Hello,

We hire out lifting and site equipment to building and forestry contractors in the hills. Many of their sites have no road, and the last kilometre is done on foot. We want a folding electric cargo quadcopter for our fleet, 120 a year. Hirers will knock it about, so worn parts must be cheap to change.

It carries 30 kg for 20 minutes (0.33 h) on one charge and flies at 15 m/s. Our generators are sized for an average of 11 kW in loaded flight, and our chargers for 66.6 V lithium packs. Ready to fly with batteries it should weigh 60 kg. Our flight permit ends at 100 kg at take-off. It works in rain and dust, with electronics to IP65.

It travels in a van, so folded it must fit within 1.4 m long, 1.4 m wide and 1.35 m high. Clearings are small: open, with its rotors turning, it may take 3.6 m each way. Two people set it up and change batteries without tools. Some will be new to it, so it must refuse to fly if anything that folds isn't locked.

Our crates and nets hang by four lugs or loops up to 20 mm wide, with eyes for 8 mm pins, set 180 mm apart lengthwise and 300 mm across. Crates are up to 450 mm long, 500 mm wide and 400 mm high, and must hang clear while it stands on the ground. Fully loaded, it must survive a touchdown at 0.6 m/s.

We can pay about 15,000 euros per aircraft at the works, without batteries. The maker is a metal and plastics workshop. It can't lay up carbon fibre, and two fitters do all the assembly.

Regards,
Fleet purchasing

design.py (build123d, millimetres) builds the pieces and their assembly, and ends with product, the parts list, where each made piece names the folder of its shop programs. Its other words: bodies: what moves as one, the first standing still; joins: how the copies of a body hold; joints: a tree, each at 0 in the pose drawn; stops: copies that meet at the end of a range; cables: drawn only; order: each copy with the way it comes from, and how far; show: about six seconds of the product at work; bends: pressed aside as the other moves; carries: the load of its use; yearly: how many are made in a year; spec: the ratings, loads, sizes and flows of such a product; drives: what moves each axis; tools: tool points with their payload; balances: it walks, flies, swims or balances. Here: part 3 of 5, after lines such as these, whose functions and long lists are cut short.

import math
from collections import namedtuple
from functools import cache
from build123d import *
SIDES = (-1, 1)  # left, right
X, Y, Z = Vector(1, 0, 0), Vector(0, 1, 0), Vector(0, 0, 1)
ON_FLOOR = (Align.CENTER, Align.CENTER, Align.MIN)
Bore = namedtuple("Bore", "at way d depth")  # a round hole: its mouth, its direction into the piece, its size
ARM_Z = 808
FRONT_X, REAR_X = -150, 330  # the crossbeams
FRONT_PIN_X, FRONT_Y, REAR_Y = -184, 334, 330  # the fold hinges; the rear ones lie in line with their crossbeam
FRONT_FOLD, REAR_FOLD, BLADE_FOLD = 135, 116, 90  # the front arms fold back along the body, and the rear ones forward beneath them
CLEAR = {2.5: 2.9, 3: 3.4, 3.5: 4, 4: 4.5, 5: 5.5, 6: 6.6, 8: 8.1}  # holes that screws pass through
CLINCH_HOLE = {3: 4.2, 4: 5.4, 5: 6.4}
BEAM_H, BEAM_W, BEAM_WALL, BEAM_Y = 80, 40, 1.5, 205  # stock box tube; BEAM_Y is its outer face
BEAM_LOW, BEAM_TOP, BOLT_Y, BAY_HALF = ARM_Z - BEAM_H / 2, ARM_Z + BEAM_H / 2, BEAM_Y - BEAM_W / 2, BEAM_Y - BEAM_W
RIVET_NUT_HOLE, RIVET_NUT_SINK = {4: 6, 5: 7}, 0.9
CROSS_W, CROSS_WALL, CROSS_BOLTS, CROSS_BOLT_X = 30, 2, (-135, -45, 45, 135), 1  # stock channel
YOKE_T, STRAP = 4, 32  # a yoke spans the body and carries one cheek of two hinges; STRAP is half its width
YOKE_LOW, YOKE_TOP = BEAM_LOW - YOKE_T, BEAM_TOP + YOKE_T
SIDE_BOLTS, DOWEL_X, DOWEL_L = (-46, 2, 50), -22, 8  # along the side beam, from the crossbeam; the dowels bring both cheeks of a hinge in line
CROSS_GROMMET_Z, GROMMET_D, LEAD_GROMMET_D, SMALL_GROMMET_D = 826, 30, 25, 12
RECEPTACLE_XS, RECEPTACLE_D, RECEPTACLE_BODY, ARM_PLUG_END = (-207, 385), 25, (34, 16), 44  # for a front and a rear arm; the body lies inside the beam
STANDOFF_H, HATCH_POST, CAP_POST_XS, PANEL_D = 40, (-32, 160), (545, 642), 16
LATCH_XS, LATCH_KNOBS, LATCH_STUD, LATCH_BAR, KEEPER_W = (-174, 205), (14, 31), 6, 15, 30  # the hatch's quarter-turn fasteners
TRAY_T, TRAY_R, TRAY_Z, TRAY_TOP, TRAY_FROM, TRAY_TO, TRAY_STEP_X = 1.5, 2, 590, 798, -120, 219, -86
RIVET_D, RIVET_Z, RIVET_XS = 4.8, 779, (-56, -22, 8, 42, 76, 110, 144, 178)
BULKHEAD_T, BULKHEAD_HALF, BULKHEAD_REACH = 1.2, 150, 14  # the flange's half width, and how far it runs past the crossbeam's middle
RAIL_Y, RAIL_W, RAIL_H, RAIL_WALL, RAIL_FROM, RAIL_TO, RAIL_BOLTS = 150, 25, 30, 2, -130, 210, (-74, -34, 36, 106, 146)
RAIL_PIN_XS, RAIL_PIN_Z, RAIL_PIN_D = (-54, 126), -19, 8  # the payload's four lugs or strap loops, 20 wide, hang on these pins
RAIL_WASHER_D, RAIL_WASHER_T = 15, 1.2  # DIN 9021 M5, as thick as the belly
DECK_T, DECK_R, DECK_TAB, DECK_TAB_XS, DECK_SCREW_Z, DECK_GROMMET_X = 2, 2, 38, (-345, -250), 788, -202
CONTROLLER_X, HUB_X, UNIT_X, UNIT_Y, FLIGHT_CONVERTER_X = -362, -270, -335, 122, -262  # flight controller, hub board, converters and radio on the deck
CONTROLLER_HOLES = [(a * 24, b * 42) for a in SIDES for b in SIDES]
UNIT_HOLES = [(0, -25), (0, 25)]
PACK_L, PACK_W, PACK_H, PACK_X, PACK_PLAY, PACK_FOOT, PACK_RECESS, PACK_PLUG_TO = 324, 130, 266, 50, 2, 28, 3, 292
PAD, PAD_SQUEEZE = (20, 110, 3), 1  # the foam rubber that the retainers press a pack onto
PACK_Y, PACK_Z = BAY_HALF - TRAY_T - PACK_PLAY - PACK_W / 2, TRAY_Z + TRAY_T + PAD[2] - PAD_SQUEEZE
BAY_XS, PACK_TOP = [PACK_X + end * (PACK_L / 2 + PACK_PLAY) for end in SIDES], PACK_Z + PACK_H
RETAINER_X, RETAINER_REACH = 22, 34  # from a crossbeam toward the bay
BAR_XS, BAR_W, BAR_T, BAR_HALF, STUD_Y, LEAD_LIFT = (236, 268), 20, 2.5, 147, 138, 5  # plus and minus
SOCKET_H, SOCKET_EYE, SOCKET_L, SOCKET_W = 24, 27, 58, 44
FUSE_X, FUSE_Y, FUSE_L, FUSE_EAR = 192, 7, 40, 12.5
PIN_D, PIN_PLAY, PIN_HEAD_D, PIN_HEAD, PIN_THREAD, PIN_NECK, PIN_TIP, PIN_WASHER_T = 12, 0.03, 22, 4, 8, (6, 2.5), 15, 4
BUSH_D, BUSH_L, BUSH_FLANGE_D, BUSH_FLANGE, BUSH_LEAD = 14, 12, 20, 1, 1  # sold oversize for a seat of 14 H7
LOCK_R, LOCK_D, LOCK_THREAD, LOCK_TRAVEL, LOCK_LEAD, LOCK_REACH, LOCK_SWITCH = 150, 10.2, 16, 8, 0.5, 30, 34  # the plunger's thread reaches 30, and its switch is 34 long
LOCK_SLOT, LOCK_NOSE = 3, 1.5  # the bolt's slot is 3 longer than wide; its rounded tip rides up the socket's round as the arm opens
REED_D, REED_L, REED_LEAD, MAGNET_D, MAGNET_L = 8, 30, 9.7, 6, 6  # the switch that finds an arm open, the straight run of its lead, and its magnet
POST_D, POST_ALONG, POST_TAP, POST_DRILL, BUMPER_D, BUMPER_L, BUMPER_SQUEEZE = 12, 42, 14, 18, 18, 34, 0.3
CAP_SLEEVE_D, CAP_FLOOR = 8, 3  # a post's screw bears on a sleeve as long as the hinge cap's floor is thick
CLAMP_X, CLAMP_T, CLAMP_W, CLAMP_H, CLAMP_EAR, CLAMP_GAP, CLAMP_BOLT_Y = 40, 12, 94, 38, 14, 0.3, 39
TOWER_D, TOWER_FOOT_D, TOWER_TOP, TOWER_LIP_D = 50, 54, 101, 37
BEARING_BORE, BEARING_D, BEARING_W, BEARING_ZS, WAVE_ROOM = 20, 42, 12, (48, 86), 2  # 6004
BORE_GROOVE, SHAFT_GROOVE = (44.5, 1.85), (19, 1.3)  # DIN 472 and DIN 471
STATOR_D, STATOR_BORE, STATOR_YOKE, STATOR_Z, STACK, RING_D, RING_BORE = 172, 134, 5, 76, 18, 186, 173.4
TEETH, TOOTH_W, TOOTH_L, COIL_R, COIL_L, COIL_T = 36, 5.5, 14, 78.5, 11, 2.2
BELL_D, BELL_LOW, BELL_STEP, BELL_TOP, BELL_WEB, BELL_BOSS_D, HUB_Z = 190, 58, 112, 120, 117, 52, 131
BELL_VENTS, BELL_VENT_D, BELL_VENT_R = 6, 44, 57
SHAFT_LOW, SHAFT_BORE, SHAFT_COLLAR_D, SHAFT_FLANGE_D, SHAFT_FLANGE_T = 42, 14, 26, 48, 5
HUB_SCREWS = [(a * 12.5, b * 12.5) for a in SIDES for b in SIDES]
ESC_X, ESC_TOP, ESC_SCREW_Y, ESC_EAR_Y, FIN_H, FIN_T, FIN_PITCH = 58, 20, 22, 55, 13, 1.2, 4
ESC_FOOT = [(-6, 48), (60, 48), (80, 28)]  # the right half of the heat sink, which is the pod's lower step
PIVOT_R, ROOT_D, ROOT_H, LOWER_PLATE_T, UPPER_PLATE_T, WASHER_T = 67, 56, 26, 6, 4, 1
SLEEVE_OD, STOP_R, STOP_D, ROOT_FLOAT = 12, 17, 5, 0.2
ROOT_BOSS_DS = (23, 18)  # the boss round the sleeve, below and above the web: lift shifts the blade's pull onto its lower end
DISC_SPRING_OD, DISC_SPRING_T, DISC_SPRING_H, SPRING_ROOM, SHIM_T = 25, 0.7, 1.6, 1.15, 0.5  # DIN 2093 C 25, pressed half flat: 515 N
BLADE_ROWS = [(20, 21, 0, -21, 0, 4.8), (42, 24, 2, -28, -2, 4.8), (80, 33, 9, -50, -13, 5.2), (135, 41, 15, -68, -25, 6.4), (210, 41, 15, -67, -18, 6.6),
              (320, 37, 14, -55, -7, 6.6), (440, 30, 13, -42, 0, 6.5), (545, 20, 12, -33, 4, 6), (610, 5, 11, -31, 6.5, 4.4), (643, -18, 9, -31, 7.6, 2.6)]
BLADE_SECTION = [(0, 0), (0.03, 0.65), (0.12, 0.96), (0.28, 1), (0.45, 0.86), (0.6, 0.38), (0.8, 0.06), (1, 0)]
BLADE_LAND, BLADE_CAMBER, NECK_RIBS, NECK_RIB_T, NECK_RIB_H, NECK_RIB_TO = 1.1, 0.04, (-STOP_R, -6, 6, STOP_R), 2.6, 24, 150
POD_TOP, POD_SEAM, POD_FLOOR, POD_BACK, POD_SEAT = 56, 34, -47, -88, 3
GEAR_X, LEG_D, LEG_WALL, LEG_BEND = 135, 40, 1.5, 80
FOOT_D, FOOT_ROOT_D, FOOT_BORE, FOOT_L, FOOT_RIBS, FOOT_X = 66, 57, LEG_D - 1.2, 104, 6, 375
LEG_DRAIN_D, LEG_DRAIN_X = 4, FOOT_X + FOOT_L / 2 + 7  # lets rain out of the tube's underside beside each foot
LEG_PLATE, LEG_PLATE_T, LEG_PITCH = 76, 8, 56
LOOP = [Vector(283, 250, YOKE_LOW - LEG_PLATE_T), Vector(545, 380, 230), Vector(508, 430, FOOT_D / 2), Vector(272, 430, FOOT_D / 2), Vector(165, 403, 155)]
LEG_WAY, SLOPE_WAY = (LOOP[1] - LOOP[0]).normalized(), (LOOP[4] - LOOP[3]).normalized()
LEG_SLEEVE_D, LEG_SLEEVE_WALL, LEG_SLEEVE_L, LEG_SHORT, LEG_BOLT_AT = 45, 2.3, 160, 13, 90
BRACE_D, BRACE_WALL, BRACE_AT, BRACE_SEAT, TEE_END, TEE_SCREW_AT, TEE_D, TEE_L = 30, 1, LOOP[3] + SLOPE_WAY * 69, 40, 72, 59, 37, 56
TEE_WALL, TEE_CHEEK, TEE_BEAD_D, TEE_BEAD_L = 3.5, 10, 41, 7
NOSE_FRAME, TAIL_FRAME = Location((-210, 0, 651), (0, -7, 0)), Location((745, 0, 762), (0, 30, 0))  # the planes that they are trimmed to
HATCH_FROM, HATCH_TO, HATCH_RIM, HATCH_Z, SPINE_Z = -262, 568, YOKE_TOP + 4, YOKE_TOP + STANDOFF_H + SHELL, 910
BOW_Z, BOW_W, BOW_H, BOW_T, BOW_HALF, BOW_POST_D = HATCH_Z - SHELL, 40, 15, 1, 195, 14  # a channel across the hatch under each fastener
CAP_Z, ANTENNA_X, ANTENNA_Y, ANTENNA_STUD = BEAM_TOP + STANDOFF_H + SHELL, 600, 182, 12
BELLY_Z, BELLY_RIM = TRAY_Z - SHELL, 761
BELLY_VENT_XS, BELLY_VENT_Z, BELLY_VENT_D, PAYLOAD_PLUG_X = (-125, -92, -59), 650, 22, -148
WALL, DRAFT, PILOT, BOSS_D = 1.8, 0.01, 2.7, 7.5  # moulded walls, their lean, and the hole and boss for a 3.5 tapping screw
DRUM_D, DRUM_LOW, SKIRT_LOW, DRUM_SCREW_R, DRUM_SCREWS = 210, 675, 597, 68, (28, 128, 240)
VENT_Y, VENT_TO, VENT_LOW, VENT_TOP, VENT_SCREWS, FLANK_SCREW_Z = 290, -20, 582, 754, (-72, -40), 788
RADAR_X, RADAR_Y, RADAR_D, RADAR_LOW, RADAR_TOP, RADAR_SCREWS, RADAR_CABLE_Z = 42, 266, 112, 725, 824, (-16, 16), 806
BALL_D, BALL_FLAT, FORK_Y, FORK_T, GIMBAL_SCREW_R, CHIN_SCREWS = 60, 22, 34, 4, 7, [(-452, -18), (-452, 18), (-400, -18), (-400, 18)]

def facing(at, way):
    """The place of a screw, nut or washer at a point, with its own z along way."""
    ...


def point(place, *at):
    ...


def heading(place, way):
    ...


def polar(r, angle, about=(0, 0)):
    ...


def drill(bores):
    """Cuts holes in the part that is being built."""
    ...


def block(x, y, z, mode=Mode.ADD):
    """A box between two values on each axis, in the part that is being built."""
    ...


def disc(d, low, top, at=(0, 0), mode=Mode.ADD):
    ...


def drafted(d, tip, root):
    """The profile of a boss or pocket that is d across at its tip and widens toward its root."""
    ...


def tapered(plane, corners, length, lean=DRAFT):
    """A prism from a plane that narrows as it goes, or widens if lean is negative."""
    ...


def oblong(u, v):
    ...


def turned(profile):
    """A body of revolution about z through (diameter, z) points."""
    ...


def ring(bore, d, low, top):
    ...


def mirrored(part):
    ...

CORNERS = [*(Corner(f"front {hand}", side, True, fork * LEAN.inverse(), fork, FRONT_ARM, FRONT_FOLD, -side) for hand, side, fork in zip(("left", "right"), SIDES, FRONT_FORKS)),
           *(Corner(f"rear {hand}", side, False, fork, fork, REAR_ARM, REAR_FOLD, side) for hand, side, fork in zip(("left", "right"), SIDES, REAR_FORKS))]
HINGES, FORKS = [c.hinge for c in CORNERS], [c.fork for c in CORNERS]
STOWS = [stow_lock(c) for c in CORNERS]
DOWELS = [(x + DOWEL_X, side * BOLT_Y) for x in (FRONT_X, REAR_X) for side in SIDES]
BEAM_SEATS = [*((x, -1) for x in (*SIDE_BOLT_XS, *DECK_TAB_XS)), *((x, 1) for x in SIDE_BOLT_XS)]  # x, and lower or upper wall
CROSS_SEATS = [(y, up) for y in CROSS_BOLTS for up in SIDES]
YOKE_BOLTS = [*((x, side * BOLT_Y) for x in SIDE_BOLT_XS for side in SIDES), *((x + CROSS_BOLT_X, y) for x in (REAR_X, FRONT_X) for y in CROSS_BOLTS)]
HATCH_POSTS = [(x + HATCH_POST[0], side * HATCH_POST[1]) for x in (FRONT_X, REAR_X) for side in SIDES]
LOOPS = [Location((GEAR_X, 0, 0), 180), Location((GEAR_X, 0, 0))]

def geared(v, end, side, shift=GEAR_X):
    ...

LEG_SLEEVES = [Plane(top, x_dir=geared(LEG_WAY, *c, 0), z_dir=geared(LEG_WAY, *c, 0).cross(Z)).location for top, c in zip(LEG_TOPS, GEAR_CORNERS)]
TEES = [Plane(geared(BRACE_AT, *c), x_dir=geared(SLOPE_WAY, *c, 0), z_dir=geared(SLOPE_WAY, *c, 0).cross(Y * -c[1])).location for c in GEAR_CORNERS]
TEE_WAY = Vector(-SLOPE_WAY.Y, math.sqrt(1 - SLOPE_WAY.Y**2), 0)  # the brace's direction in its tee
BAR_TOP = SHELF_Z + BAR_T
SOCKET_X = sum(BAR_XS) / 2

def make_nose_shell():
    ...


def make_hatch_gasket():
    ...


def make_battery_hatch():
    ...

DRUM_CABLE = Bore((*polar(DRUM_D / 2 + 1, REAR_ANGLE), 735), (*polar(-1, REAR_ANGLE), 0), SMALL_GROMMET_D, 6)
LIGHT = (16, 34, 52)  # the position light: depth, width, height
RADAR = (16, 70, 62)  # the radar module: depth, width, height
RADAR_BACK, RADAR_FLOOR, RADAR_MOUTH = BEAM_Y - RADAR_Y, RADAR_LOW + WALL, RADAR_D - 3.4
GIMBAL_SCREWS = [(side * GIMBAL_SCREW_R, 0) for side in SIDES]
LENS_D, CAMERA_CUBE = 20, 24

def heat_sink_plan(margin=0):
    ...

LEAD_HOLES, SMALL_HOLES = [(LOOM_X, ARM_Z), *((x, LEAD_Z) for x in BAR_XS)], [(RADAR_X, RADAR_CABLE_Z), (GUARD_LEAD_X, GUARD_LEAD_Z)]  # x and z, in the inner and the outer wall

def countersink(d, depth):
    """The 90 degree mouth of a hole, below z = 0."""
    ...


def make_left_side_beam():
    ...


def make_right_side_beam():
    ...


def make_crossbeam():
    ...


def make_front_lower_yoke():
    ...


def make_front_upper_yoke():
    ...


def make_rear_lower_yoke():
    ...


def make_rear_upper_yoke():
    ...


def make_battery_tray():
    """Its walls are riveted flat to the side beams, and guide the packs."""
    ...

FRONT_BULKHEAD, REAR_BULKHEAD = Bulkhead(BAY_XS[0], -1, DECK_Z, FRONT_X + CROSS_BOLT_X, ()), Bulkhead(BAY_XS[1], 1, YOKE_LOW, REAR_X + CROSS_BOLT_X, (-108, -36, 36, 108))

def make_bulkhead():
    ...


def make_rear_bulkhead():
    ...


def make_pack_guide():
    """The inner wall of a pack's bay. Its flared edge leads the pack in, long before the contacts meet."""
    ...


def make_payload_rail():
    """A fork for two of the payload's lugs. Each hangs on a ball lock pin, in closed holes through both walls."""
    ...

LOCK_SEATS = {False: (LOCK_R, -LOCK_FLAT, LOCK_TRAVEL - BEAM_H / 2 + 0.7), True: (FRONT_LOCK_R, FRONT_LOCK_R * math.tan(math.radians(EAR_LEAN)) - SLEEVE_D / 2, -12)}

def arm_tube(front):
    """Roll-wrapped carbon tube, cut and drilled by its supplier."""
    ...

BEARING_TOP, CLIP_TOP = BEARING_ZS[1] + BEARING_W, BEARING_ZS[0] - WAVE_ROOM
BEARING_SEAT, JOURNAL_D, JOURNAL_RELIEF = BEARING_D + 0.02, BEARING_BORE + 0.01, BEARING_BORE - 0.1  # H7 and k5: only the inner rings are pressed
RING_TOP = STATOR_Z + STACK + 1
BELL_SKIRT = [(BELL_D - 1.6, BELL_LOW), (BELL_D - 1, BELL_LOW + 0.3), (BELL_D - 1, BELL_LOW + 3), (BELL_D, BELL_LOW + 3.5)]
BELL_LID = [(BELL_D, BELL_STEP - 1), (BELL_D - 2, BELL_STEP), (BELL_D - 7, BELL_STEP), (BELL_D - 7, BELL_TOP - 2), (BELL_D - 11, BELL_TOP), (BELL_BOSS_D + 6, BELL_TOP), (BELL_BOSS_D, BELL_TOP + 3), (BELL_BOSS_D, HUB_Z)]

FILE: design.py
BELL_INSIDE = [(BEARING_BORE, HUB_Z), (BEARING_BORE, BELL_WEB), (BELL_D - 14, BELL_WEB), (BELL_D - 11, BELL_WEB - 1.5), (BELL_D - 11, BELL_STEP - 2), (RING_D - 3, BELL_STEP - 2), (RING_D - 1, BELL_STEP - 3),
               (RING_D - 1, RING_TOP), (RING_D + 0.06, RING_TOP), (RING_D + 0.06, BELL_LOW + 0.5), (RING_D + 1, BELL_LOW)]


@cache
def make_motor_bell():
    with BuildPart() as bell:
        add(turned(BELL_SKIRT + BELL_LID + BELL_INSIDE))
        with Locations((0, 0, BELL_TOP)):
            with PolarLocations(BELL_VENT_R, BELL_VENTS):
                Cylinder(BELL_VENT_D / 2, 20, mode=Mode.SUBTRACT)
        drill([Bore((*at, BELL_WEB), Z, CLEAR[5], 30) for at in HUB_SCREWS])
    return bell.part


SHAFT_TOP, FLANGE_Z = HUB_Z + LOWER_PLATE_T - 0.5, BELL_WEB - SHAFT_FLANGE_T
SHAFT_JOURNAL = [(BEARING_BORE - 1.6, SHAFT_LOW), (JOURNAL_D, SHAFT_LOW + 0.8), (JOURNAL_D, BEARING_TOP), (SHAFT_COLLAR_D, BEARING_TOP), (SHAFT_COLLAR_D, FLANGE_Z), (SHAFT_FLANGE_D, FLANGE_Z)]
JOURNAL_WAIST = (BEARING_ZS[0] + BEARING_W, BEARING_ZS[1])
SHAFT_PILOT = [(SHAFT_FLANGE_D, BELL_WEB), (BEARING_BORE - 0.03, BELL_WEB), (BEARING_BORE - 0.03, SHAFT_TOP - 0.6), (BEARING_BORE - 1.2, SHAFT_TOP)]


@cache
def make_motor_shaft():
    with BuildPart() as shaft:
        add(turned([(SHAFT_BORE, SHAFT_LOW), *SHAFT_JOURNAL, *SHAFT_PILOT, (SHAFT_BORE, SHAFT_TOP)]))
        add(ring(SHAFT_GROOVE[0], 30, BEARING_ZS[0] - SHAFT_GROOVE[1], BEARING_ZS[0]), mode=Mode.SUBTRACT)
        add(ring(JOURNAL_RELIEF, 30, *JOURNAL_WAIST), mode=Mode.SUBTRACT)
        drill([Bore((*at, FLANGE_Z), Z, 5, SHAFT_FLANGE_T) for at in HUB_SCREWS])
    return shaft.part


SPACER = (BEARING_BORE + 0.5, BEARING_BORE + 4.5, JOURNAL_WAIST[1] - JOURNAL_WAIST[0])  # between the inner rings: bore, outside, length
BLADE_SLEEVE = (CLEAR[8], SLEEVE_OD, ROOT_H + 2 * WASHER_T + ROOT_FLOAT)  # the bolt is tightened on it, metal to metal; a disc spring sets the friction
UPPER_PLATE_Z = HUB_Z + LOWER_PLATE_T + BLADE_SLEEVE[2]
SPRING_FLOOR = ROOT_H / 2 + ROOT_FLOAT - SPRING_ROOM - SHIM_T  # in the root


@cache
def make_bearing_spacer():
    return ring(SPACER[0], SPACER[1], 0, SPACER[2])


@cache
def make_blade_sleeve():
    return ring(BLADE_SLEEVE[0], BLADE_SLEEVE[1], 0, BLADE_SLEEVE[2])


PIVOT_HOLES = [(side * PIVOT_R, 0) for side in SIDES]
STOP_HOLES = [(side * (PIVOT_R - STOP_R), 0) for side in SIDES]


@cache
def make_lower_hub_plate():
    with BuildPart() as plate:
        with BuildSketch():
            SlotCenterToCenter(2 * PIVOT_R, ROOT_D)
            for spots, d in ((PIVOT_HOLES, CLEAR[8]), (STOP_HOLES, STOP_D), (HUB_SCREWS, CLEAR[5]), ([(0, 0)], BEARING_BORE)):
                with Locations(*spots):
                    Circle(d / 2, mode=Mode.SUBTRACT)
        extrude(amount=LOWER_PLATE_T)
    return plate.part


@cache
def make_upper_hub_plate():
    with BuildPart() as plate:
        with BuildSketch() as outline:
            Rectangle(2 * PIVOT_R, 26)
            with Locations(*PIVOT_HOLES):
                Circle(ROOT_D / 2)
            fillet(outline.vertices().filter_by(lambda v: abs(abs(v.Y) - 13) < 0.01), 14)
            with Locations(*PIVOT_HOLES):
                Circle(CLEAR[8] / 2, mode=Mode.SUBTRACT)
        extrude(amount=UPPER_PLATE_T)
    return plate.part


@cache
def make_blade_washer():
    with BuildPart() as washer:
        with BuildSketch():
            Circle(ROOT_D / 2 - 0.5)
            Circle(SLEEVE_OD / 2 + 0.2, mode=Mode.SUBTRACT)
            with Locations((-STOP_R, 0)):
                Circle(STOP_D / 2 + 0.2, mode=Mode.SUBTRACT)
        extrude(amount=WASHER_T)
    return washer.part


def foil_line(row, face):
    """Points along the chord of one blade row: face 1 is its back, -1 its underside, 0 its camber line."""
    x, lead_y, lead_z, trail_y, trail_z, t = row
    camber = 4 * BLADE_CAMBER * (lead_y - trail_y) * min((x - BLADE_ROWS[0][0]) / 100, 1)
    half = lambda full: (BLADE_LAND + (t - BLADE_LAND) * full) / 2
    return [Vector(x, lead_y + (trail_y - lead_y) * u, lead_z + (trail_z - lead_z) * u + camber * u * (1 - u) + face * half(full)) for u, full in BLADE_SECTION]


def foil(row):
    back, under = foil_line(row, 1), foil_line(row, -1)[::-1]
    curve = lambda points: Edge.make_spline(points, parameters=list(range(len(points))))
    return Face(Wire([curve(back), Edge.make_line(back[-1], under[0]), curve(under), Edge.make_line(under[-1], back[0])]))

def rib_section(x, y, z, height):
    """A rib through the blade's neck, drafted toward both halves of the mould."""
    half = [(NECK_RIB_T / 2 - DRAFT * height / 2, -height / 2), (NECK_RIB_T / 2, 0), (NECK_RIB_T / 2 - DRAFT * height / 2, height / 2)]
    return Face(Wire.make_polygon([(x, y + side * aside, z + side * up) for side in SIDES for aside, up in half]))


@cache
def make_anticlockwise_blade():
    """Built about its pivot. The root is cored from both faces; the stop pin meets its cross ribs."""
    with BuildPart() as blade:
        loft([foil(row) for row in BLADE_ROWS])
        add(turned([(0, -ROOT_H / 2), (ROOT_D - 0.5, -ROOT_H / 2), (ROOT_D, 0), (ROOT_D - 0.5, ROOT_H / 2), (0, ROOT_H / 2)]))
        for y in NECK_RIBS:
            loft([rib_section(BLADE_ROWS[0][0], y, 0, NECK_RIB_H), rib_section(NECK_RIB_TO, y, 4 + y / 3, 1)], ruled=True)
        for up, boss in zip(SIDES, ROOT_BOSS_DS):
            with BuildPart(mode=Mode.SUBTRACT):
                add(turned([(boss + 0.4, up * 1.8), (ROOT_D - 6.8, up * 1.8), (ROOT_D - 6.4, up * 14), (boss, up * 14)]))
                with BuildSketch(Plane.XZ):
                    Polygon((STOP_D / 2 - 0.1, 0), (STOP_D / 2 + 2.9, 0), (STOP_D / 2 + 2.7, up * 15), (STOP_D / 2 + 0.1, up * 15), align=None)
                extrude(amount=ROOT_D / 2, both=True, mode=Mode.SUBTRACT)
                for y in NECK_RIBS:  # the neck's ribs run on to the boss, and the outer two back the cross ribs where the pin meets them
                    add(tapered(Plane.XY.offset(up * 15), oblong((STOP_D / 2 + 1, ROOT_D / 2), (y - NECK_RIB_T / 2, y + NECK_RIB_T / 2))[::up], -up * 15, -DRAFT), mode=Mode.SUBTRACT)
        Cylinder(SLEEVE_OD / 2 + 0.1, ROOT_H, mode=Mode.SUBTRACT)
        disc(DISC_SPRING_OD + 1, SPRING_FLOOR, ROOT_H, mode=Mode.SUBTRACT)
    return blade.part


@cache
def make_clockwise_blade():
    return mirrored(make_anticlockwise_blade())


# ---- Landing gear
LOOP_CORNERS = [geared(v, end, 1, 0) for end in SIDES for v in [LOOP[0] + LEG_WAY * LEG_SHORT, *LOOP[1:]][::-end]]
LOOP_HOLES = [*(Bore(point(LOOPS[1].inverse() * place, LEG_BOLT_AT, 0, -LEG_D / 2), heading(place, Z), 6.1, LEG_D + 3) for place in LEG_SLEEVES[1::2]),
              *(Bore(point(LOOPS[1].inverse() * place, 0, 0, -LEG_D / 2), heading(place, Z), 5.1, LEG_D + 3) for place in TEES[1::2]),
              *(Bore((end * LEG_DRAIN_X, LOOP[3].Y, LOOP[3].Z - LEG_D / 2), Z, LEG_DRAIN_D, 2 * LEG_WALL) for end in SIDES)]


@cache
def make_landing_loop():
    with BuildPart() as loop:
        with BuildLine() as path:
            last = LOOP_CORNERS[0]
            for before, corner, after in zip(LOOP_CORNERS, LOOP_CORNERS[1:], LOOP_CORNERS[2:]):
                come, go = (corner - before).normalized(), (after - corner).normalized()
                cut = LEG_BEND * math.tan(math.acos(come.dot(go)) / 2)
                Line(last, corner - come * cut)
                TangentArc(corner - come * cut, last := corner + go * cut, tangent=come)
            Line(last, LOOP_CORNERS[-1])
        with BuildSketch(Plane(LOOP_CORNERS[0], z_dir=LOOP_CORNERS[1] - LOOP_CORNERS[0])):
            Circle(LEG_D / 2)
            Circle(LEG_D / 2 - LEG_WALL, mode=Mode.SUBTRACT)
        sweep(path=path.wire())
        drill(LOOP_HOLES)
    return loop.part


LEG_SLEEVE_HOLE = Bore((LEG_BOLT_AT, 0, -LEG_SLEEVE_D / 2), Z, 6.1, LEG_SLEEVE_D + 3)


@cache
def make_leg_sleeve():
    with BuildPart() as sleeve:
        add(Plane.YZ * ring(LEG_SLEEVE_D - 2 * LEG_SLEEVE_WALL, LEG_SLEEVE_D, -30, LEG_SLEEVE_L))
        split(bisect_by=Plane((0, 0, 0), z_dir=heading(LEG_SLEEVES[0].inverse(), -Z)), keep=Keep.TOP)
        drill([LEG_SLEEVE_HOLE])
    return sleeve.part


@cache
def make_leg_plate():
    with BuildPart() as plate:
        with BuildSketch():
            RectangleRounded(LEG_PLATE, LEG_PLATE, 10)
            Circle(17, mode=Mode.SUBTRACT)
            with GridLocations(LEG_PITCH, LEG_PITCH, 2, 2):
                Circle(2.5, mode=Mode.SUBTRACT)
        extrude(amount=LEG_PLATE_T)
    return plate.part


BRACE_HALF = BRACE_AT.Y - BRACE_SEAT
BRACE_HOLES = [Bore((-BRACE_D / 2, 0, side * (BRACE_AT.Y - TEE_SCREW_AT)), X, 4.2, BRACE_D + 3) for side in SIDES]


@cache
def make_cross_brace():
    with BuildPart() as brace:
        add(ring(BRACE_D - 2 * BRACE_WALL, BRACE_D, -BRACE_HALF, BRACE_HALF))
        drill(BRACE_HOLES)
    return brace.part


TEE_HALF = LEG_D / 2 + TEE_WALL


@cache
def tee_saddle():
    """The arch's room between the tee's cheeks."""
    half = LEG_D / 2 + 0.05
    with BuildPart() as room:
        with BuildSketch(Plane.YZ):
            Circle(half)
            Polygon((0, -half), (0, half), (-TEE_CHEEK, half + TEE_CHEEK * DRAFT), (-TEE_CHEEK, -half - TEE_CHEEK * DRAFT), align=None)
        extrude(amount=TEE_L, both=True)
    return room.part


@cache
def tee_socket():
    with BuildPart() as room:
        add(facing((0, 0, 0), TEE_WAY) * turned([*drafted(BRACE_D - 2.6, 0, BRACE_SEAT)[:3], *drafted(BRACE_D + 0.1, BRACE_SEAT, TEE_END)[1:]]))
        Cylinder(TEE_HALF - 0.5, 2 * TEE_L, rotation=(0, 90, 0), mode=Mode.SUBTRACT)
    return room.part


@cache
def make_brace_tee():
    """A fork on the arch, which runs along x, with the brace's socket."""
    with BuildPart() as tee:
        with BuildSketch(Plane.YZ):
            Circle(TEE_HALF)
            Rectangle(TEE_HALF, 2 * TEE_HALF, align=(Align.MAX, Align.CENTER))
        extrude(amount=TEE_L, both=True)
        split(bisect_by=Plane.XZ.offset(TEE_CHEEK), keep=Keep.BOTTOM)
        for end in SIDES:  # its ends lean in from the middle plane
            for up in SIDES:
                split(bisect_by=Plane((end * TEE_L / 2, 0, 0), z_dir=TEE_WAY.cross(Z) * end + Z * up * 0.1), keep=Keep.BOTTOM)
        add(facing((0, 0, 0), TEE_WAY) * turned([(0, 6), (TEE_D - 2, 6), (TEE_D - 2, TEE_END - 26), (TEE_D, TEE_END - 24), (TEE_D, TEE_END - TEE_BEAD_L), (TEE_BEAD_D, TEE_END - TEE_BEAD_L + 2),
                                                 (TEE_BEAD_D, TEE_END - 2), (TEE_D - 3, TEE_END), (0, TEE_END)]))
        add([tee_saddle(), tee_socket()], mode=Mode.SUBTRACT)
        drill([Bore((0, 0, -TEE_HALF), Z, CLEAR[5], 2 * TEE_HALF), Bore(TEE_WAY * TEE_SCREW_AT - Z * TEE_HALF, Z, CLEAR[4], 2 * TEE_HALF)])
    return tee.part


@cache
def make_foot():
    """A ribbed rubber sleeve, along z."""
    pitch = FOOT_L / FOOT_RIBS
    with BuildPart() as foot:
        with BuildSketch(Plane.XZ) as section:
            with Locations((FOOT_BORE / 2, 0)):
                Rectangle((FOOT_ROOT_D - FOOT_BORE) / 2, FOOT_L, align=(Align.MIN, Align.CENTER))
            with Locations((FOOT_ROOT_D / 2, 0)):
                with GridLocations(1, pitch, 1, FOOT_RIBS):
                    RectangleRounded(FOOT_D - FOOT_ROOT_D, pitch - 4, 4)
        revolve(axis=Axis.Z)
    return foot.part


# ---- Standard parts
FLATS = {4: 7, 5: 8, 6: 10, 8: 13, 12: 18, 16: 24}


def hexagon(flats, low, top, mode=Mode.ADD):
    extrude(Face(Wire.make_polygon([(*polar(flats / math.sqrt(3), 60 * k), low) for k in range(6)])), amount=top - low, dir=Z, mode=mode)


@cache
def button_screw(d, length):
    head, key = {2.5: (4.7, 1.5), 3: (5.7, 2), 4: (7.6, 2.5), 5: (9.5, 3), 6: (10.5, 4), 8: (14, 5)}[d]
    with BuildPart() as screw:
        add(turned([(0, -length), (0.77 * d, -length), (d, 0.12 * d - length), (d, 0), (head, 0), (head, 0.08 * d), (0.9 * head, 0.22 * d), (1.25 * key, 0.55 * d), (0, 0.55 * d)]))
        hexagon(key, 0.2 * d, d, Mode.SUBTRACT)
    return screw.part


@cache
def cap_screw(d, length):
    with BuildPart() as screw:
        add(turned([(0, -length), (0.77 * d, -length), (d, 0.12 * d - length), (d, 0), (FLATS[d], 0), (FLATS[d], d), (0, d)]))
        hexagon(d - 1, d / 2, d, Mode.SUBTRACT)
    return screw.part


@cache
def tapping_screw():
    with BuildPart() as screw:
        add(turned([(0, -13), (0.7, -13), (3.5, -10.2), (3.5, 0), (6.6, 0), (6.6, 1.6), (4, 2.4), (0, 2.4)]))
        for turn in (0, 90):
            with Locations(Location((0, 0, 2.4), turn)):
                Box(3.2, 0.8, 2.4, mode=Mode.SUBTRACT)
    return screw.part


@cache
def nut(d, thin=False):
    body, top = (d / 2, d / 2) if thin else {4: (3.2, 5), 5: (4.7, 6.2), 6: (5.2, 7), 8: (6.8, 9.2)}[d]
    with BuildPart() as part:
        hexagon(FLATS[d], 0, body)
        disc(FLATS[d] - 0.8, 0, top)
        disc(d, 0, top, mode=Mode.SUBTRACT)
    return part.part


@cache
def clinch_nut(d):
    body = {4: 7.9, 5: 8.7}[d]
    return turned([(d, -0.9), (CLINCH_HOLE[d], -0.9), (CLINCH_HOLE[d], 0), (body, 0), (body, 2), (d, 2)])


RIVET_NUT_THREAD = {4: (-3, -8), 5: (-3.5, -9)}


@cache
def rivet_nut(d):
    """As set in a side beam."""
    hole, (start, end), fold = RIVET_NUT_HOLE[d], RIVET_NUT_THREAD[d], -BEAM_WALL - 1.2
    return turned([(d + 0.6, 0), (hole + 2 * RIVET_NUT_SINK, 0), (hole, -RIVET_NUT_SINK), (hole, -BEAM_WALL), (1.35 * hole, -BEAM_WALL), (1.35 * hole, fold), (hole, fold), (hole, end), (d, end), (d, start), (d + 0.6, start)])


@cache
def make_tray_rivet():
    """As set."""
    back = -TRAY_T - BEAM_WALL
    return turned([(0, 0.6), (3, 0.6), (3, 2), (6.5, 1.6), (10.1, 0.7), (10.1, 0), (RIVET_D, 0), (RIVET_D, back), (6.2, back), (7, back - 2), (5.2, back - RIVET_D), (0, back - RIVET_D)])


@cache
def panel_nut(d, flats, t):
    with BuildPart() as part:
        hexagon(flats, 0, t)
        disc(d, 0, t, mode=Mode.SUBTRACT)
    return part.part


@cache
def make_disc_spring():
    """Unloaded, its inner edge on z = 0."""
    bore, cone = SLEEVE_OD + 0.2, DISC_SPRING_H - DISC_SPRING_T
    return turned([(bore, 0), (DISC_SPRING_OD, cone), (DISC_SPRING_OD, DISC_SPRING_H), (bore, DISC_SPRING_T)])


WAVE_WASHER_OD, WAVE_WASHER_ID, WAVE_WASHER_T, WAVE_WASHER_H = 41.6, 35, 0.5, 2.3


@cache
def make_wave_washer():
    wave = (WAVE_WASHER_H - WAVE_WASHER_T) / 2
    rim = lambda d: Edge.make_spline([(*polar(d / 2, angle), wave + wave * math.cos(math.radians(3 * angle))) for angle in range(0, 360, 10)], periodic=True)
    with BuildPart() as washer:
        extrude(Face.make_surface_from_curves(rim(WAVE_WASHER_ID), rim(WAVE_WASHER_OD)), amount=WAVE_WASHER_T, dir=Z)
    return washer.part


@cache
def dowel(length):
    return turned([(0, 0), (4, 0), (STOP_D, 0.5), (STOP_D, length - 0.5), (4, length), (0, length)])


@cache
def spring_pin(length):
    with BuildPart() as pin:
        add(dowel(length))
        disc(STOP_D - 2, 0, length, mode=Mode.SUBTRACT)
        block((-STOP_D, 0), (-0.3, 0.3), (0, length), Mode.SUBTRACT)
    return pin.part


EXTERNAL_CIRCLIP_T = 1.2  # ring thickness
EXTERNAL_CIRCLIP_LUG = 4  # height of the lugs, across the ring
EXTERNAL_CIRCLIP_B = 2.6  # ring's width opposite the gap
EXTERNAL_CIRCLIP_HOLE = 2  # plier holes
EXTERNAL_CIRCLIP_WIDE = 4  # width of a lug, along the ring
EXTERNAL_CIRCLIP_GROOVE = 19  # groove diameter
EXTERNAL_CIRCLIP_GAP = 3.6  # gap between the lugs, fitted


def make_external_circlip_ring():
    inner = EXTERNAL_CIRCLIP_GROOVE / 2  # it sits on the groove's floor
    across = EXTERNAL_CIRCLIP_GAP / 2 + EXTERNAL_CIRCLIP_WIDE / 2  # from the middle to a plier hole
    with BuildPart() as ring:
        with BuildSketch() as flat:
            with Locations((0, 0.2 * EXTERNAL_CIRCLIP_B)):
                Circle(inner + 0.8 * EXTERNAL_CIRCLIP_B)  # off centre: the ring thins towards its lugs
            with Locations((-across, -0.6 * inner), (across, -0.6 * inner)):
                Rectangle(EXTERNAL_CIRCLIP_WIDE, inner + EXTERNAL_CIRCLIP_LUG, align=(Align.CENTER, Align.MAX))
            Circle(inner + EXTERNAL_CIRCLIP_LUG, mode=Mode.INTERSECT)
            Circle(inner, mode=Mode.SUBTRACT)
            Rectangle(EXTERNAL_CIRCLIP_GAP, inner + 2 * EXTERNAL_CIRCLIP_LUG, align=(Align.CENTER, Align.MAX), mode=Mode.SUBTRACT)
            fillet(flat.vertices(), 0.15 * EXTERNAL_CIRCLIP_B)
            down = math.sqrt((inner + EXTERNAL_CIRCLIP_LUG - EXTERNAL_CIRCLIP_HOLE) ** 2 - across**2)
            with Locations((-across, -down), (across, -down)):
                Circle(EXTERNAL_CIRCLIP_HOLE / 2, mode=Mode.SUBTRACT)  # for the pliers
        extrude(amount=EXTERNAL_CIRCLIP_T)
    return ring.part


INTERNAL_CIRCLIP_T = 1.75  # ring thickness
INTERNAL_CIRCLIP_LUG = 5.9  # height of the lugs, across the ring
INTERNAL_CIRCLIP_B = 4.1  # ring's width opposite the gap
INTERNAL_CIRCLIP_HOLE = 2.5  # plier holes
INTERNAL_CIRCLIP_GROOVE = 44.5  # groove diameter
INTERNAL_CIRCLIP_GAP = 7.1  # gap between the lugs, fitted


def make_internal_circlip_ring():
    outer = INTERNAL_CIRCLIP_GROOVE / 2  # it presses on the groove's floor
    reach, across = outer - INTERNAL_CIRCLIP_LUG + INTERNAL_CIRCLIP_HOLE, INTERNAL_CIRCLIP_GAP / 2 + INTERNAL_CIRCLIP_HOLE  # a plier hole from the middle of the ring, and of the gap
    turn = math.asin(across / reach)
    with BuildPart() as ring:
        with BuildSketch() as flat:
            Circle(outer + INTERNAL_CIRCLIP_B)
            with Locations((0, -0.2 * INTERNAL_CIRCLIP_B)):
                Circle(outer - 0.8 * INTERNAL_CIRCLIP_B, mode=Mode.SUBTRACT)  # off centre: the ring thins towards its lugs
            with Locations(Location((0, 0, 0), (0, 0, math.degrees(turn)))):
                with Locations((-INTERNAL_CIRCLIP_GAP / 4, -outer)):
                    Rectangle(2 * INTERNAL_CIRCLIP_HOLE + INTERNAL_CIRCLIP_GAP / 2, 2 * INTERNAL_CIRCLIP_LUG)
            mirror(about=Plane.YZ)
            Circle(outer, mode=Mode.INTERSECT)
            Rectangle(INTERNAL_CIRCLIP_GAP, 2 * outer, align=(Align.CENTER, Align.MAX), mode=Mode.SUBTRACT)
            fillet(flat.vertices(), 0.2 * INTERNAL_CIRCLIP_B)
            with Locations(*[(side * across, -reach * math.cos(turn)) for side in (-1, 1)]):
                Circle(INTERNAL_CIRCLIP_HOLE / 2, mode=Mode.SUBTRACT)  # for the pliers
        extrude(amount=INTERNAL_CIRCLIP_T)
    return ring.part


@cache
def make_standoff():
    with BuildPart() as standoff:
        hexagon(7, 0, STANDOFF_H)
        disc(4, -8, 0)
        disc(4, STANDOFF_H - 10, STANDOFF_H, mode=Mode.SUBTRACT)
    return standoff.part


PLUNGER_PIN, PLUNGER_FLATS, PLUNGER_HEX, KNOB_D, KNOB_H, STOW_REACH, SWITCH_CASE_D = 10, 19, 8, 31, 29, 26, 22


@cache
def plunger_body(reach, switch=0):
    """From its hexagon's underside; switch is the length of the case that holds one."""
    with BuildPart() as body:
        disc(LOCK_THREAD, -reach, 0)
        chamfer(body.edges().group_by(Axis.Z)[0], 0.9)
        hexagon(PLUNGER_FLATS, 0, PLUNGER_HEX)
        if switch:
            disc(SWITCH_CASE_D, PLUNGER_HEX, PLUNGER_HEX + switch)
        disc(PLUNGER_PIN + 0.06, -reach, PLUNGER_HEX + switch, mode=Mode.SUBTRACT)
    return body.part


@cache
def plunger_bolt(reach, switch=0):
    low, r = PLUNGER_HEX + switch + 0.3, KNOB_D / 2  # the knob's underside
    with BuildPart() as bolt:
        disc(PLUNGER_PIN, -reach - LOCK_TRAVEL, low + 1)
        tip = bolt.edges().group_by(Axis.Z)[0]
        if switch:
            fillet(tip, LOCK_NOSE)
        else:
            chamfer(tip, 0.8)
        with BuildSketch(Plane.XZ):
            with BuildLine():
                neck = Spline((0.62 * r, low), (0.94 * r, low + 0.55 * KNOB_H), tangents=((-0.1, 1), (1, 0.9)))
                rim = ThreePointArc(neck @ 1, (r, low + 0.65 * KNOB_H), (0.93 * r, low + 0.76 * KNOB_H))
                crown = Spline(rim @ 1, (0, low + KNOB_H), tangents=((-0.6, 0.5), (-1, 0)))
                Polyline(crown @ 1, (0, low), neck @ 0)
            make_face()
        revolve(axis=Axis.Z)
    return bolt.part


@cache
def make_arm_switch():
    """From its face; its lead leaves the other end."""
    with BuildPart() as switch:
        disc(REED_D, 0, REED_L)
        chamfer(switch.edges().filter_by(GeomType.CIRCLE), 0.5)
    return switch.part


@cache
def make_arm_magnet():
    with BuildPart() as magnet:
        disc(MAGNET_D, 0, MAGNET_L)
        chamfer(magnet.edges().filter_by(GeomType.CIRCLE), 0.15)
    return magnet.part


RETAINER_H, RETAINER_STUD, LEVER_W, LEVER_T = PACK_TOP - YOKE_TOP, 6, 16, 5


@cache
def make_retainer_base():
    with BuildPart() as base:
        hexagon(LEVER_W, 0, RETAINER_H - 0.1)
        disc(5, -RETAINER_STUD, 0)
        disc(6, 0, RETAINER_H + LEVER_T)
    return base.part


@cache
def make_retainer_lever():
    """Its bevelled edges ride up on the pack and press it down."""
    with BuildPart() as lever:
        with BuildSketch(Plane.XY.offset(RETAINER_H)):
            SlotArc(Edge.make_line((0, 0), (RETAINER_REACH - LEVER_W / 2, 0)), LEVER_W)
        extrude(amount=LEVER_T)
        chamfer(lever.edges().group_by(Axis.Z)[0], 2)
        block((6, RETAINER_REACH - 2), (-1.5, 1.5), (RETAINER_H + LEVER_T, RETAINER_H + LEVER_T + 12))
        disc(6.06, RETAINER_H, RETAINER_H + LEVER_T, mode=Mode.SUBTRACT)
    return lever.part


LATCH_FLANGE = 3


@cache
def make_latch_housing():
    """Holds the stud's spring and detent, and stands on the hatch's bow."""
    foot = BOW_Z - SPINE_Z
    return turned([(LATCH_STUD + 0.1, foot), (PANEL_D - 2, foot), (PANEL_D, foot + 1), (PANEL_D, 0), (34, 0), (32, LATCH_FLANGE), (LATCH_STUD + 0.1, LATCH_FLANGE)])


@cache
def latch_knob(d, height):
    """Its T head lies under the keeper, and rides up on its bevels."""
    bar, top = BEAM_TOP - SPINE_Z - 1.5, LATCH_FLANGE + height
    with BuildPart() as knob:
        add(turned([(0, bar - 5), (LATCH_STUD - 3, bar - 5), (LATCH_STUD, bar - 2.5), (LATCH_STUD, LATCH_FLANGE + 0.2), (d, LATCH_FLANGE + 0.2), (0.84 * d, top), (0, top)]))
        fillet(knob.edges().group_by(Axis.Z)[-1], 4)
        with BuildSketch(Plane.YZ) as head:
            with Locations((0, bar)):
                Rectangle(LATCH_STUD - 1, 3)
            chamfer(head.vertices().group_by(Axis.Y)[-1], 0.8)
        extrude(amount=LATCH_BAR / 2, both=True)
    return knob.part


@cache
def make_release_pin():
    with BuildPart() as pin:
        add(turned([(0, -RAIL_W - 8), (RAIL_PIN_D - 2, -RAIL_W - 8), (RAIL_PIN_D, -RAIL_W - 7), (RAIL_PIN_D, 0), (14, 0), (14, 12), (8, 12), (8, 15), (0, 15)]))
        with Locations(*((side * 3, 0, -RAIL_W - 1.4) for side in SIDES)):  # its two locking balls
            Sphere(1.5)
    return pin.part


@cache
def make_stator():
    with BuildPart() as stator:
        add(ring(STATOR_BORE, STATOR_BORE + 2 * STATOR_YOKE, STATOR_Z, STATOR_Z + STACK))
        with Locations((0, 0, STATOR_Z + STACK / 2)):
            with PolarLocations(STATOR_D / 2 - 0.1, TEETH):
                Box(TOOTH_L + 1, TOOTH_W, STACK, align=(Align.MAX, Align.CENTER, Align.CENTER))
    return stator.part


@cache
def make_stator_hub():
    with BuildPart() as hub:
        add(ring(TOWER_D, TOWER_D + 5, STATOR_Z, STATOR_Z + STACK + 2))
        add(ring(STATOR_BORE - 3, STATOR_BORE, STATOR_Z, STATOR_Z + STACK))
        with Locations((0, 0, STATOR_Z + STACK / 2)):
            with PolarLocations(TOWER_D / 2 + 1, 6):
                Box((STATOR_BORE - TOWER_D) / 2 - 2, 3, STACK - 2, align=(Align.MIN, Align.CENTER, Align.CENTER))
    return hub.part


@cache
def make_winding():
    """A coil on each tooth, three quarters of it copper, and the ring that links them."""
    with BuildPart() as coil:
        with BuildSketch(Plane.YZ):
            RectangleRounded(TOOTH_W + 2 * COIL_T, STACK + 2 * COIL_T, COIL_T)
            Rectangle(TOOTH_W, STACK, mode=Mode.SUBTRACT)
        extrude(amount=COIL_L / 2, both=True)
    with BuildPart() as winding:
        add(ring(2 * COIL_R - 2, 2 * COIL_R + 2, STATOR_Z - COIL_T - 1.5, STATOR_Z - COIL_T + 0.5))
        with Locations((0, 0, STATOR_Z + STACK / 2)):
            with PolarLocations(COIL_R, TEETH):
                add(coil.part)
    return winding.part


@cache
def make_magnet_ring():
    with BuildPart() as rotor:
        add(ring(RING_D - 6, RING_D + 0.02, STATOR_Z - 1, RING_TOP))
        with Locations((0, 0, STATOR_Z + STACK / 2)):
            with PolarLocations(RING_BORE / 2 + 2, 42):
                Box(4, 11, STACK)
    return rotor.part


ESC_SCREWS, ESC_EARS = [(CLAMP_X, side * ESC_SCREW_Y) for side in SIDES], [(CLAMP_X, side * ESC_EAR_Y) for side in SIDES]


@cache
def make_motor_controller():
    """The transistors lie on its foot, whose fins stand out below the pod in the rotor's wash."""
    (start, _), *_, (end, half) = ESC_FOOT
    with BuildPart() as case:
        extrude(Pos(0, 0, -CLAMP_H) * heat_sink_plan(), amount=FIN_H - CLAMP_H - POD_FLOOR, dir=-Z)
        with Locations(((start + end) / 2, 0, POD_FLOOR - FIN_H)):
            with GridLocations(FIN_PITCH, 1, (end - start) // FIN_PITCH, 1):
                Box(FIN_PITCH - FIN_T, 2 * ESC_EAR_Y, FIN_H, align=ON_FLOOR, mode=Mode.SUBTRACT)
        block((ESC_X, end - 1), (2 - half, half - 2), (-CLAMP_H, ESC_TOP))
        block((CLAMP_X - 5, CLAMP_X + 5), (-ESC_EAR_Y - 4, ESC_EAR_Y + 4), (POD_FLOOR + WALL, -CLAMP_H))
        drill([*(b for at in ESC_SCREWS for b in (Bore((*at, POD_FLOOR), -Z, 9.6, FIN_H), Bore((*at, POD_FLOOR), Z, CLEAR[4], 10))), *(Bore((*at, POD_FLOOR), Z, 4, 10) for at in ESC_EARS)])
    return case.part


SOCKET_TOP = BAR_TOP + SOCKET_H
PACK_NOSE = SOCKET_TOP + 1.5  # the pack stands on the tray, not on its socket
CONTACTS = [*((x, 0, 8, 16) for x in BAR_XS), *((SOCKET_X, y, 2, 9) for y in (-9, -3, 3, 9))]  # x, y, diameter and length: the signal pins meet last, and the pack is dead until they do


@cache
def make_battery_pack():
    front, back = PACK_X - PACK_L / 2, PACK_X + PACK_L / 2
    waist = (front + PACK_FOOT, back - PACK_FOOT)
    with BuildPart() as pack:
        block((front, back), (-PACK_W / 2, PACK_W / 2), (PACK_Z, PACK_TOP))
        chamfer(pack.edges(), 5)
        block(waist, (-PACK_W, PACK_W), (PACK_Z, PACK_Z + 6), Mode.SUBTRACT)
        for side in SIDES:
            block(waist, (side * (PACK_W / 2 - PACK_RECESS), side * PACK_W), (PACK_Z, PACK_TOP), Mode.SUBTRACT)
        block((back - 6, PACK_PLUG_TO), (-24, 24), (PACK_NOSE, PACK_TOP))  # plug housing
        for x, y, d, length in CONTACTS:
            add(Pos(x, y, PACK_NOSE) * turned([(0, -length), (0.6 * d, -length), (d, 0.3 * d - length), (d, 0), (0, 0)]))
        block((PACK_X - 70, PACK_X + 70), (-11, 11), (PACK_TOP, PACK_TOP + 30))  # handle
        block((PACK_X - 58, PACK_X + 58), (-11, 11), (PACK_TOP, PACK_TOP + 22), Mode.SUBTRACT)
    return pack.part


@cache
def make_battery_socket():
    """Its contacts float by 3 each way, more than the pack can in its bay; the power pins find their funnels first and draw the others into line."""
    with BuildPart() as socket:
        block((SOCKET_X - SOCKET_L / 2, SOCKET_X + SOCKET_L / 2), (-SOCKET_W / 2, SOCKET_W / 2), (BAR_TOP, SOCKET_TOP))
        for x, way in zip(BAR_XS, SIDES):
            block((x - 8, x + 8), (0, way * (SOCKET_EYE + 6)), (BAR_TOP, BAR_TOP + 3))
        drill([*(Bore((x, way * SOCKET_EYE, BAR_TOP), Z, CLEAR[5], 3) for x, way in zip(BAR_XS, SIDES)), *(Bore((x, y, SOCKET_TOP), -Z, d + 0.06, length + 2) for x, y, d, length in CONTACTS)])
        add([Pos(x, y, SOCKET_TOP) * countersink(d + 0.06, 1 + d / 5) for x, y, d, _ in CONTACTS], mode=Mode.SUBTRACT)
    return socket.part


RECEPTACLE_THREAD, ARM_PLUG_FROM = 16, 7


@cache
def make_arm_receptacle():
    """From the beam's outer face; its leads leave sideways."""
    d, back = RECEPTACLE_BODY[0], -BEAM_WALL - RECEPTACLE_BODY[1]
    return turned([(0, back), (d, back), (d, -BEAM_WALL), (RECEPTACLE_D, -BEAM_WALL), (RECEPTACLE_D, RECEPTACLE_THREAD), (21, RECEPTACLE_THREAD), (21, 2), (0, 2)])


@cache
def make_arm_plug():
    return turned([(0, ARM_PLUG_FROM), (20.6, ARM_PLUG_FROM), (20.6, RECEPTACLE_THREAD), (RECEPTACLE_D, RECEPTACLE_THREAD), (RECEPTACLE_D, ARM_PLUG_FROM), (31, ARM_PLUG_FROM), (31, 23), (26, 25), (22, ARM_PLUG_END), (0, ARM_PLUG_END)])


@cache
def make_fuse_holder():
    with BuildPart() as holder:
        block((-FUSE_L / 2, FUSE_L / 2), (-6.5, 6.5), (0, 20))
        block((-6, 6), (0, FUSE_EAR + 5), (0, 3))
        drill([Bore((0, FUSE_EAR, 0), Z, CLEAR[3.5], 3)])
    return holder.part


LUG_REACH, LUG_SPAN = 24, 4.5


@cache
def make_cable_lug():
    with BuildPart() as lug:
        block((-6.5, 13), (-8, 8), (0, 3))
        add([Solid.make_cylinder(4.6, 14, Plane((LUG_REACH - 14, side * LUG_SPAN, 5), z_dir=X)) for side in SIDES])
        drill([Bore((0, 0, 0), Z, CLEAR[5], 3)])
    return lug.part


def finned_case(length, width, height, taps, lift=0):
    """A cased unit with M3 holes beneath; lift puts it on rubber mounts."""
    with BuildPart() as case:
        block((-length / 2, length / 2), (-width / 2, width / 2), (lift, lift + height - 6))
        fillet(case.edges().filter_by(Axis.Z), 5)
        with Locations((0, 0, lift + height - 6)):
            with GridLocations(1, 7, 1, width // 7 - 1):
                Box(length - 12, 2, 6, align=ON_FLOOR)
        for at in taps if lift else ():
            disc(10, 0, lift, at)
        drill([Bore((*at, 0), Z, 3, 8) for at in taps])
    return case.part


def antenna(d, height):
    with BuildPart() as post:
        add(turned([(0, -12), (ANTENNA_STUD, -12), (ANTENNA_STUD, 0), (d, 0), (d, 4), (d - 3, 6), (d - 3 - height / 5, height), (0, height)]))
        fillet(post.edges().group_by(Axis.Z)[-1], 5)
    return post.part


def lamp(size):
    """Its face looks along +x from x = 0."""
    with BuildPart() as unit:
        block((-size[0], 0), (-size[1] / 2, size[1] / 2), (-size[2] / 2, size[2] / 2))
        block((-1.5, 0), (3 - size[1] / 2, size[1] / 2 - 3), (3 - size[2] / 2, size[2] / 2 - 3), Mode.SUBTRACT)
    return unit.part


@cache
def make_radar():
    with BuildPart() as unit:
        block((4, 4 + RADAR[0]), (-RADAR[1] / 2, RADAR[1] / 2), (RADAR_FLOOR, RADAR_FLOOR + RADAR[2]))
    return unit.part


def gimbal_half(low, top, face, way):
    with BuildPart() as half:
        add(Solid.make_cylinder(13, top - low, Plane((0, low, 0), z_dir=Y)))
        drill([Bore((x, face, z), way, 2.5, 4.5) for x, z in GIMBAL_SCREWS])
    return half.part


@cache
def make_gimbal_stator():
    with BuildPart() as stator:
        add(gimbal_half(FORK_Y - 5.8, FORK_Y, FORK_Y, -Y))
        add(Solid.make_cylinder(2, 5, Plane((0, FORK_Y - 10.8, 0), z_dir=Y)))
    return stator.part


@cache
def make_gimbal_rotor():
    with BuildPart() as rotor:
        add(gimbal_half(BALL_FLAT, FORK_Y - 5.9, BALL_FLAT, Y))
        drill([Bore((0, FORK_Y, 0), -Y, 4.04, 10.9)])
    return rotor.part


@cache
def make_camera():
    with BuildPart() as camera:
        block((-14, 10), (-CAMERA_CUBE / 2, CAMERA_CUBE / 2), (-CAMERA_CUBE / 2, CAMERA_CUBE / 2))
        add(Plane.YZ * turned([(0, -13), (LENS_D, -13), (LENS_D, -31), (LENS_D - 4, -31), (LENS_D - 6, -28), (0, -29.5)]))
    return camera.part


def grommet(hole, bore, d, flange, panel):
    with BuildPart() as part:
        disc(d, 0, flange)
        disc(d, -panel - flange, -panel)
        fillet(part.edges().filter_by(GeomType.CIRCLE), 0.4 * flange)
        disc(hole, -panel, 0)
        disc(bore, -panel - flange, flange, mode=Mode.SUBTRACT)
    return part.part


def panel_unit(head, length):
    """An M16 panel switch or socket."""
    return turned([(0, -length), (PANEL_D, -length), (PANEL_D, 0), (head, 0), (head - 1, 2.5), (13, 2.5), (13, 1.5), (0, 1.5)])


def foam_pad(size):
    with BuildPart() as pad:
        Box(*size, align=ON_FLOOR)
    return pad.part


# ---- Fastenings of the body
VENT_SEATS = [facing((x, side * (BEAM_Y - BEAM_WALL), FLANK_SCREW_Z), Y * -side) for side in SIDES for x in VENT_SCREWS]
RADAR_SEATS = [facing((RADAR_X + x, side * (BEAM_Y - BEAM_WALL), FLANK_SCREW_Z), Y * -side) for side in SIDES for x in RADAR_SCREWS]
DRUM_SEATS = [Pos(REAR_X + x, side * y, BEAM_LOW) for side in SIDES for x, y in (polar(DRUM_SCREW_R, a, (0, REAR_Y)) for a in DRUM_SCREWS)]
HINGE_CAPS = [c.hinge * Location((0, 0, YOKE_TOP - ARM_Z), c.turn * REAR_FOLD / 2) for c in CORNERS[2:]]
CAP_POSTS = [(x, side * BOLT_Y) for side in SIDES for x in CAP_POST_XS]

STANDOFFS = [*((*at, YOKE_TOP) for at in HATCH_POSTS), *((*at, BEAM_TOP) for at in CAP_POSTS)]
GROMMET_SEATS = [*(facing((x - CROSS_W / 2, 0, CROSS_GROMMET_Z), -X) for x in (FRONT_X, REAR_X)), Pos(DECK_GROMMET_X, 0, YOKE_LOW)]
DRUM_GROMMETS = [hinge * facing((DRUM_D / 2 - 0.2, 0, DRUM_CABLE.at[2] - ARM_Z), X) for hinge in HINGES[2:]]
PAYLOAD_PLUG = facing((PAYLOAD_PLUG_X, 0, BELLY_Z), -Z)
CONVERTER, RADIO, CONTROLLER, FLIGHT_CONVERTER = (Pos(x, y, YOKE_LOW) for x, y in ((UNIT_X, UNIT_Y), (UNIT_X, -UNIT_Y), (CONTROLLER_X, 0), (FLIGHT_CONVERTER_X, UNIT_Y)))
UNIT_SCREWS = [place * facing((*at, -DECK_T), -Z) for place, holes in ((CONTROLLER, CONTROLLER_HOLES), (CONVERTER, UNIT_HOLES), (RADIO, UNIT_HOLES), (FLIGHT_CONVERTER, UNIT_HOLES)) for at in holes]
LOCK_NUTS = [*(c.fork * facing((LOCK_SEATS[c.front][0], 0, YOKE_LOW - ARM_Z), -Z) for c in CORNERS), *(place * Pos(0, 0, place.position.Z - YOKE_LOW) for place in STOWS)]
CROSS_SCREWS = [(x, y, b.top - BULKHEAD_T) for (x, y), b in zip(YOKE_BOLTS[-8:], [REAR_BULKHEAD] * 4 + [FRONT_BULKHEAD] * 4)]

if __name__ == "__main__":
    hinge_bush = turned([(PIN_D + 0.03, BUSH_FLANGE - BUSH_L), (BUSH_D, BUSH_FLANGE - BUSH_L), (BUSH_D, 0), (BUSH_FLANGE_D, 0), (BUSH_FLANGE_D, BUSH_FLANGE), (PIN_D + 0.03, BUSH_FLANGE)])
    front_tube, rear_tube, pin_washer, board_post = arm_tube(True), arm_tube(False), ring(8.4, 23, 0, PIN_WASHER_T), ring(3, 4.2, 0, 8)
    inner_ring, outer_ring, shim = ring(BEARING_BORE, 27, 0, BEARING_W), ring(27.1, BEARING_D, 0, BEARING_W), ring(SLEEVE_OD + 0.1, 18, 0, SHIM_T)
    bore_clip, shaft_clip, bumper = make_internal_circlip_ring(), make_external_circlip_ring(), ring(POST_D - 0.4, BUMPER_D, 0, BUMPER_L)
    big_grommet, lead_grommet = grommet(GROMMET_D, 24, 37, 2.2, CROSS_WALL), grommet(LEAD_GROMMET_D, 18, 30, 2, BEAM_WALL)
    small_grommet, drum_grommet = grommet(SMALL_GROMMET_D, 7, 16, 2, BEAM_WALL), grommet(SMALL_GROMMET_D, 7, 16, 2, 3)
    rail_washer, cap_sleeve, yoke_dowel = ring(5.3, RAIL_WASHER_D, 0, RAIL_WASHER_T), ring(5.3, CAP_SLEEVE_D, 0, CAP_FLOOR), spring_pin(DOWEL_L)
    deck_spacer, pack_pad = ring(5.3, 10, 0, YOKE_T), foam_pad(PAD)
    satellite_antenna, position_light = antenna(54, 45), lamp(LIGHT)
    assembly = Compound(children=[
        Pos(0, -BOLT_Y, ARM_Z) * make_left_side_beam(),  # Left side beam-1
        Pos(0, BOLT_Y, ARM_Z) * make_right_side_beam(),  # Right side beam-1
        *[Location((x - CROSS_W / 2, 0, ARM_Z), -90) * make_crossbeam() for x in (FRONT_X, REAR_X)],  # Crossbeam
        Pos(FRONT_X, 0, YOKE_LOW) * make_front_lower_yoke(),  # Front lower yoke-1
        Pos(FRONT_X, 0, BEAM_TOP) * make_front_upper_yoke(),  # Front upper yoke-1
        Pos(REAR_X, 0, YOKE_LOW) * make_rear_lower_yoke(),  # Rear lower yoke-1
        Pos(REAR_X, 0, BEAM_TOP) * make_rear_upper_yoke(),  # Rear upper yoke-1
        *[facing((x, side * BOLT_Y, ARM_Z + up * BEAM_H / 2), Z * up) * rivet_nut(5) for side in SIDES for x, up in BEAM_SEATS],  # Beam nut
        *[facing((x + CROSS_BOLT_X, y, ARM_Z + up * (BEAM_H / 2 - CROSS_WALL)), Z * -up) * clinch_nut(5) for x in (FRONT_X, REAR_X) for y, up in CROSS_SEATS],  # Crossbeam nut
        *[Pos(*at, BEAM_TOP) * rivet_nut(4) for at in CAP_POSTS],  # Standoff nut
        *[place * big_grommet for place in GROMMET_SEATS],  # Grommet
        *[facing((x, side * BAY_HALF, z), Y * -side) * lead_grommet for side in SIDES for x, z in LEAD_HOLES],  # Lead grommet
        *[facing((x, side * BEAM_Y, z), Y * side) * small_grommet for side in SIDES for x, z in SMALL_HOLES],  # Small grommet
        *[facing((*at, YOKE_LOW), -Z) * button_screw(5, 14) for at in YOKE_BOLTS[:-8]],  # Lower yoke screw
        *[facing(at, -Z) * button_screw(5, 14) for at in CROSS_SCREWS],  # Bulkhead screw
        *[Pos(*at, YOKE_TOP) * button_screw(5, 14) for at in YOKE_BOLTS],  # Upper yoke screw
        *[Pos(*at, z) * yoke_dowel for z in (YOKE_LOW, YOKE_TOP - DOWEL_L) for at in DOWELS],  # Yoke dowel
        make_battery_tray(),  # Battery tray-1
        *[facing((x, side * (BAY_HALF - TRAY_T), RIVET_Z), Y * -side) * make_tray_rivet() for side in SIDES for x in RIVET_XS],  # Tray rivet
        make_bulkhead(),  # Bulkhead-1
        make_rear_bulkhead(),  # Rear bulkhead-1
        *[Location((PACK_X, 0, 0), turn) * make_pack_guide() for turn in (180, 0)],  # Pack guide
        *[Pos(PACK_X + end * (PACK_L - PACK_FOOT) / 2, side * PACK_Y, TRAY_Z + TRAY_T) * pack_pad for side in SIDES for end in SIDES],  # Pack pad
        *[Pos(0, side * RAIL_Y, BELLY_Z) * make_payload_rail() for side in SIDES],  # Payload rail
        *[Pos(x, side * RAIL_Y, BELLY_Z) * rail_washer for side in SIDES for x in RAIL_BOLTS],  # Rail washer
        *[Pos(x, side * RAIL_Y, TRAY_Z + TRAY_T) * button_screw(5, 14) for side in SIDES for x in RAIL_BOLTS],  # Rail screw
        *[facing((x, side * RAIL_Y, BELLY_Z - RAIL_WALL), -Z) * nut(5) for side in SIDES for x in RAIL_BOLTS],  # Rail nut
        *[facing((x, side * (RAIL_Y + RAIL_W / 2), BELLY_Z + RAIL_PIN_Z), Y * side) * make_release_pin() for side in SIDES for x in RAIL_PIN_XS],  # Release pin
        # shells and housings
        NOSE_FRAME * make_nose_shell(),  # Nose shell-1
        make_battery_hatch(),  # Battery hatch-1
        make_hatch_gasket(),  # Hatch gasket-1
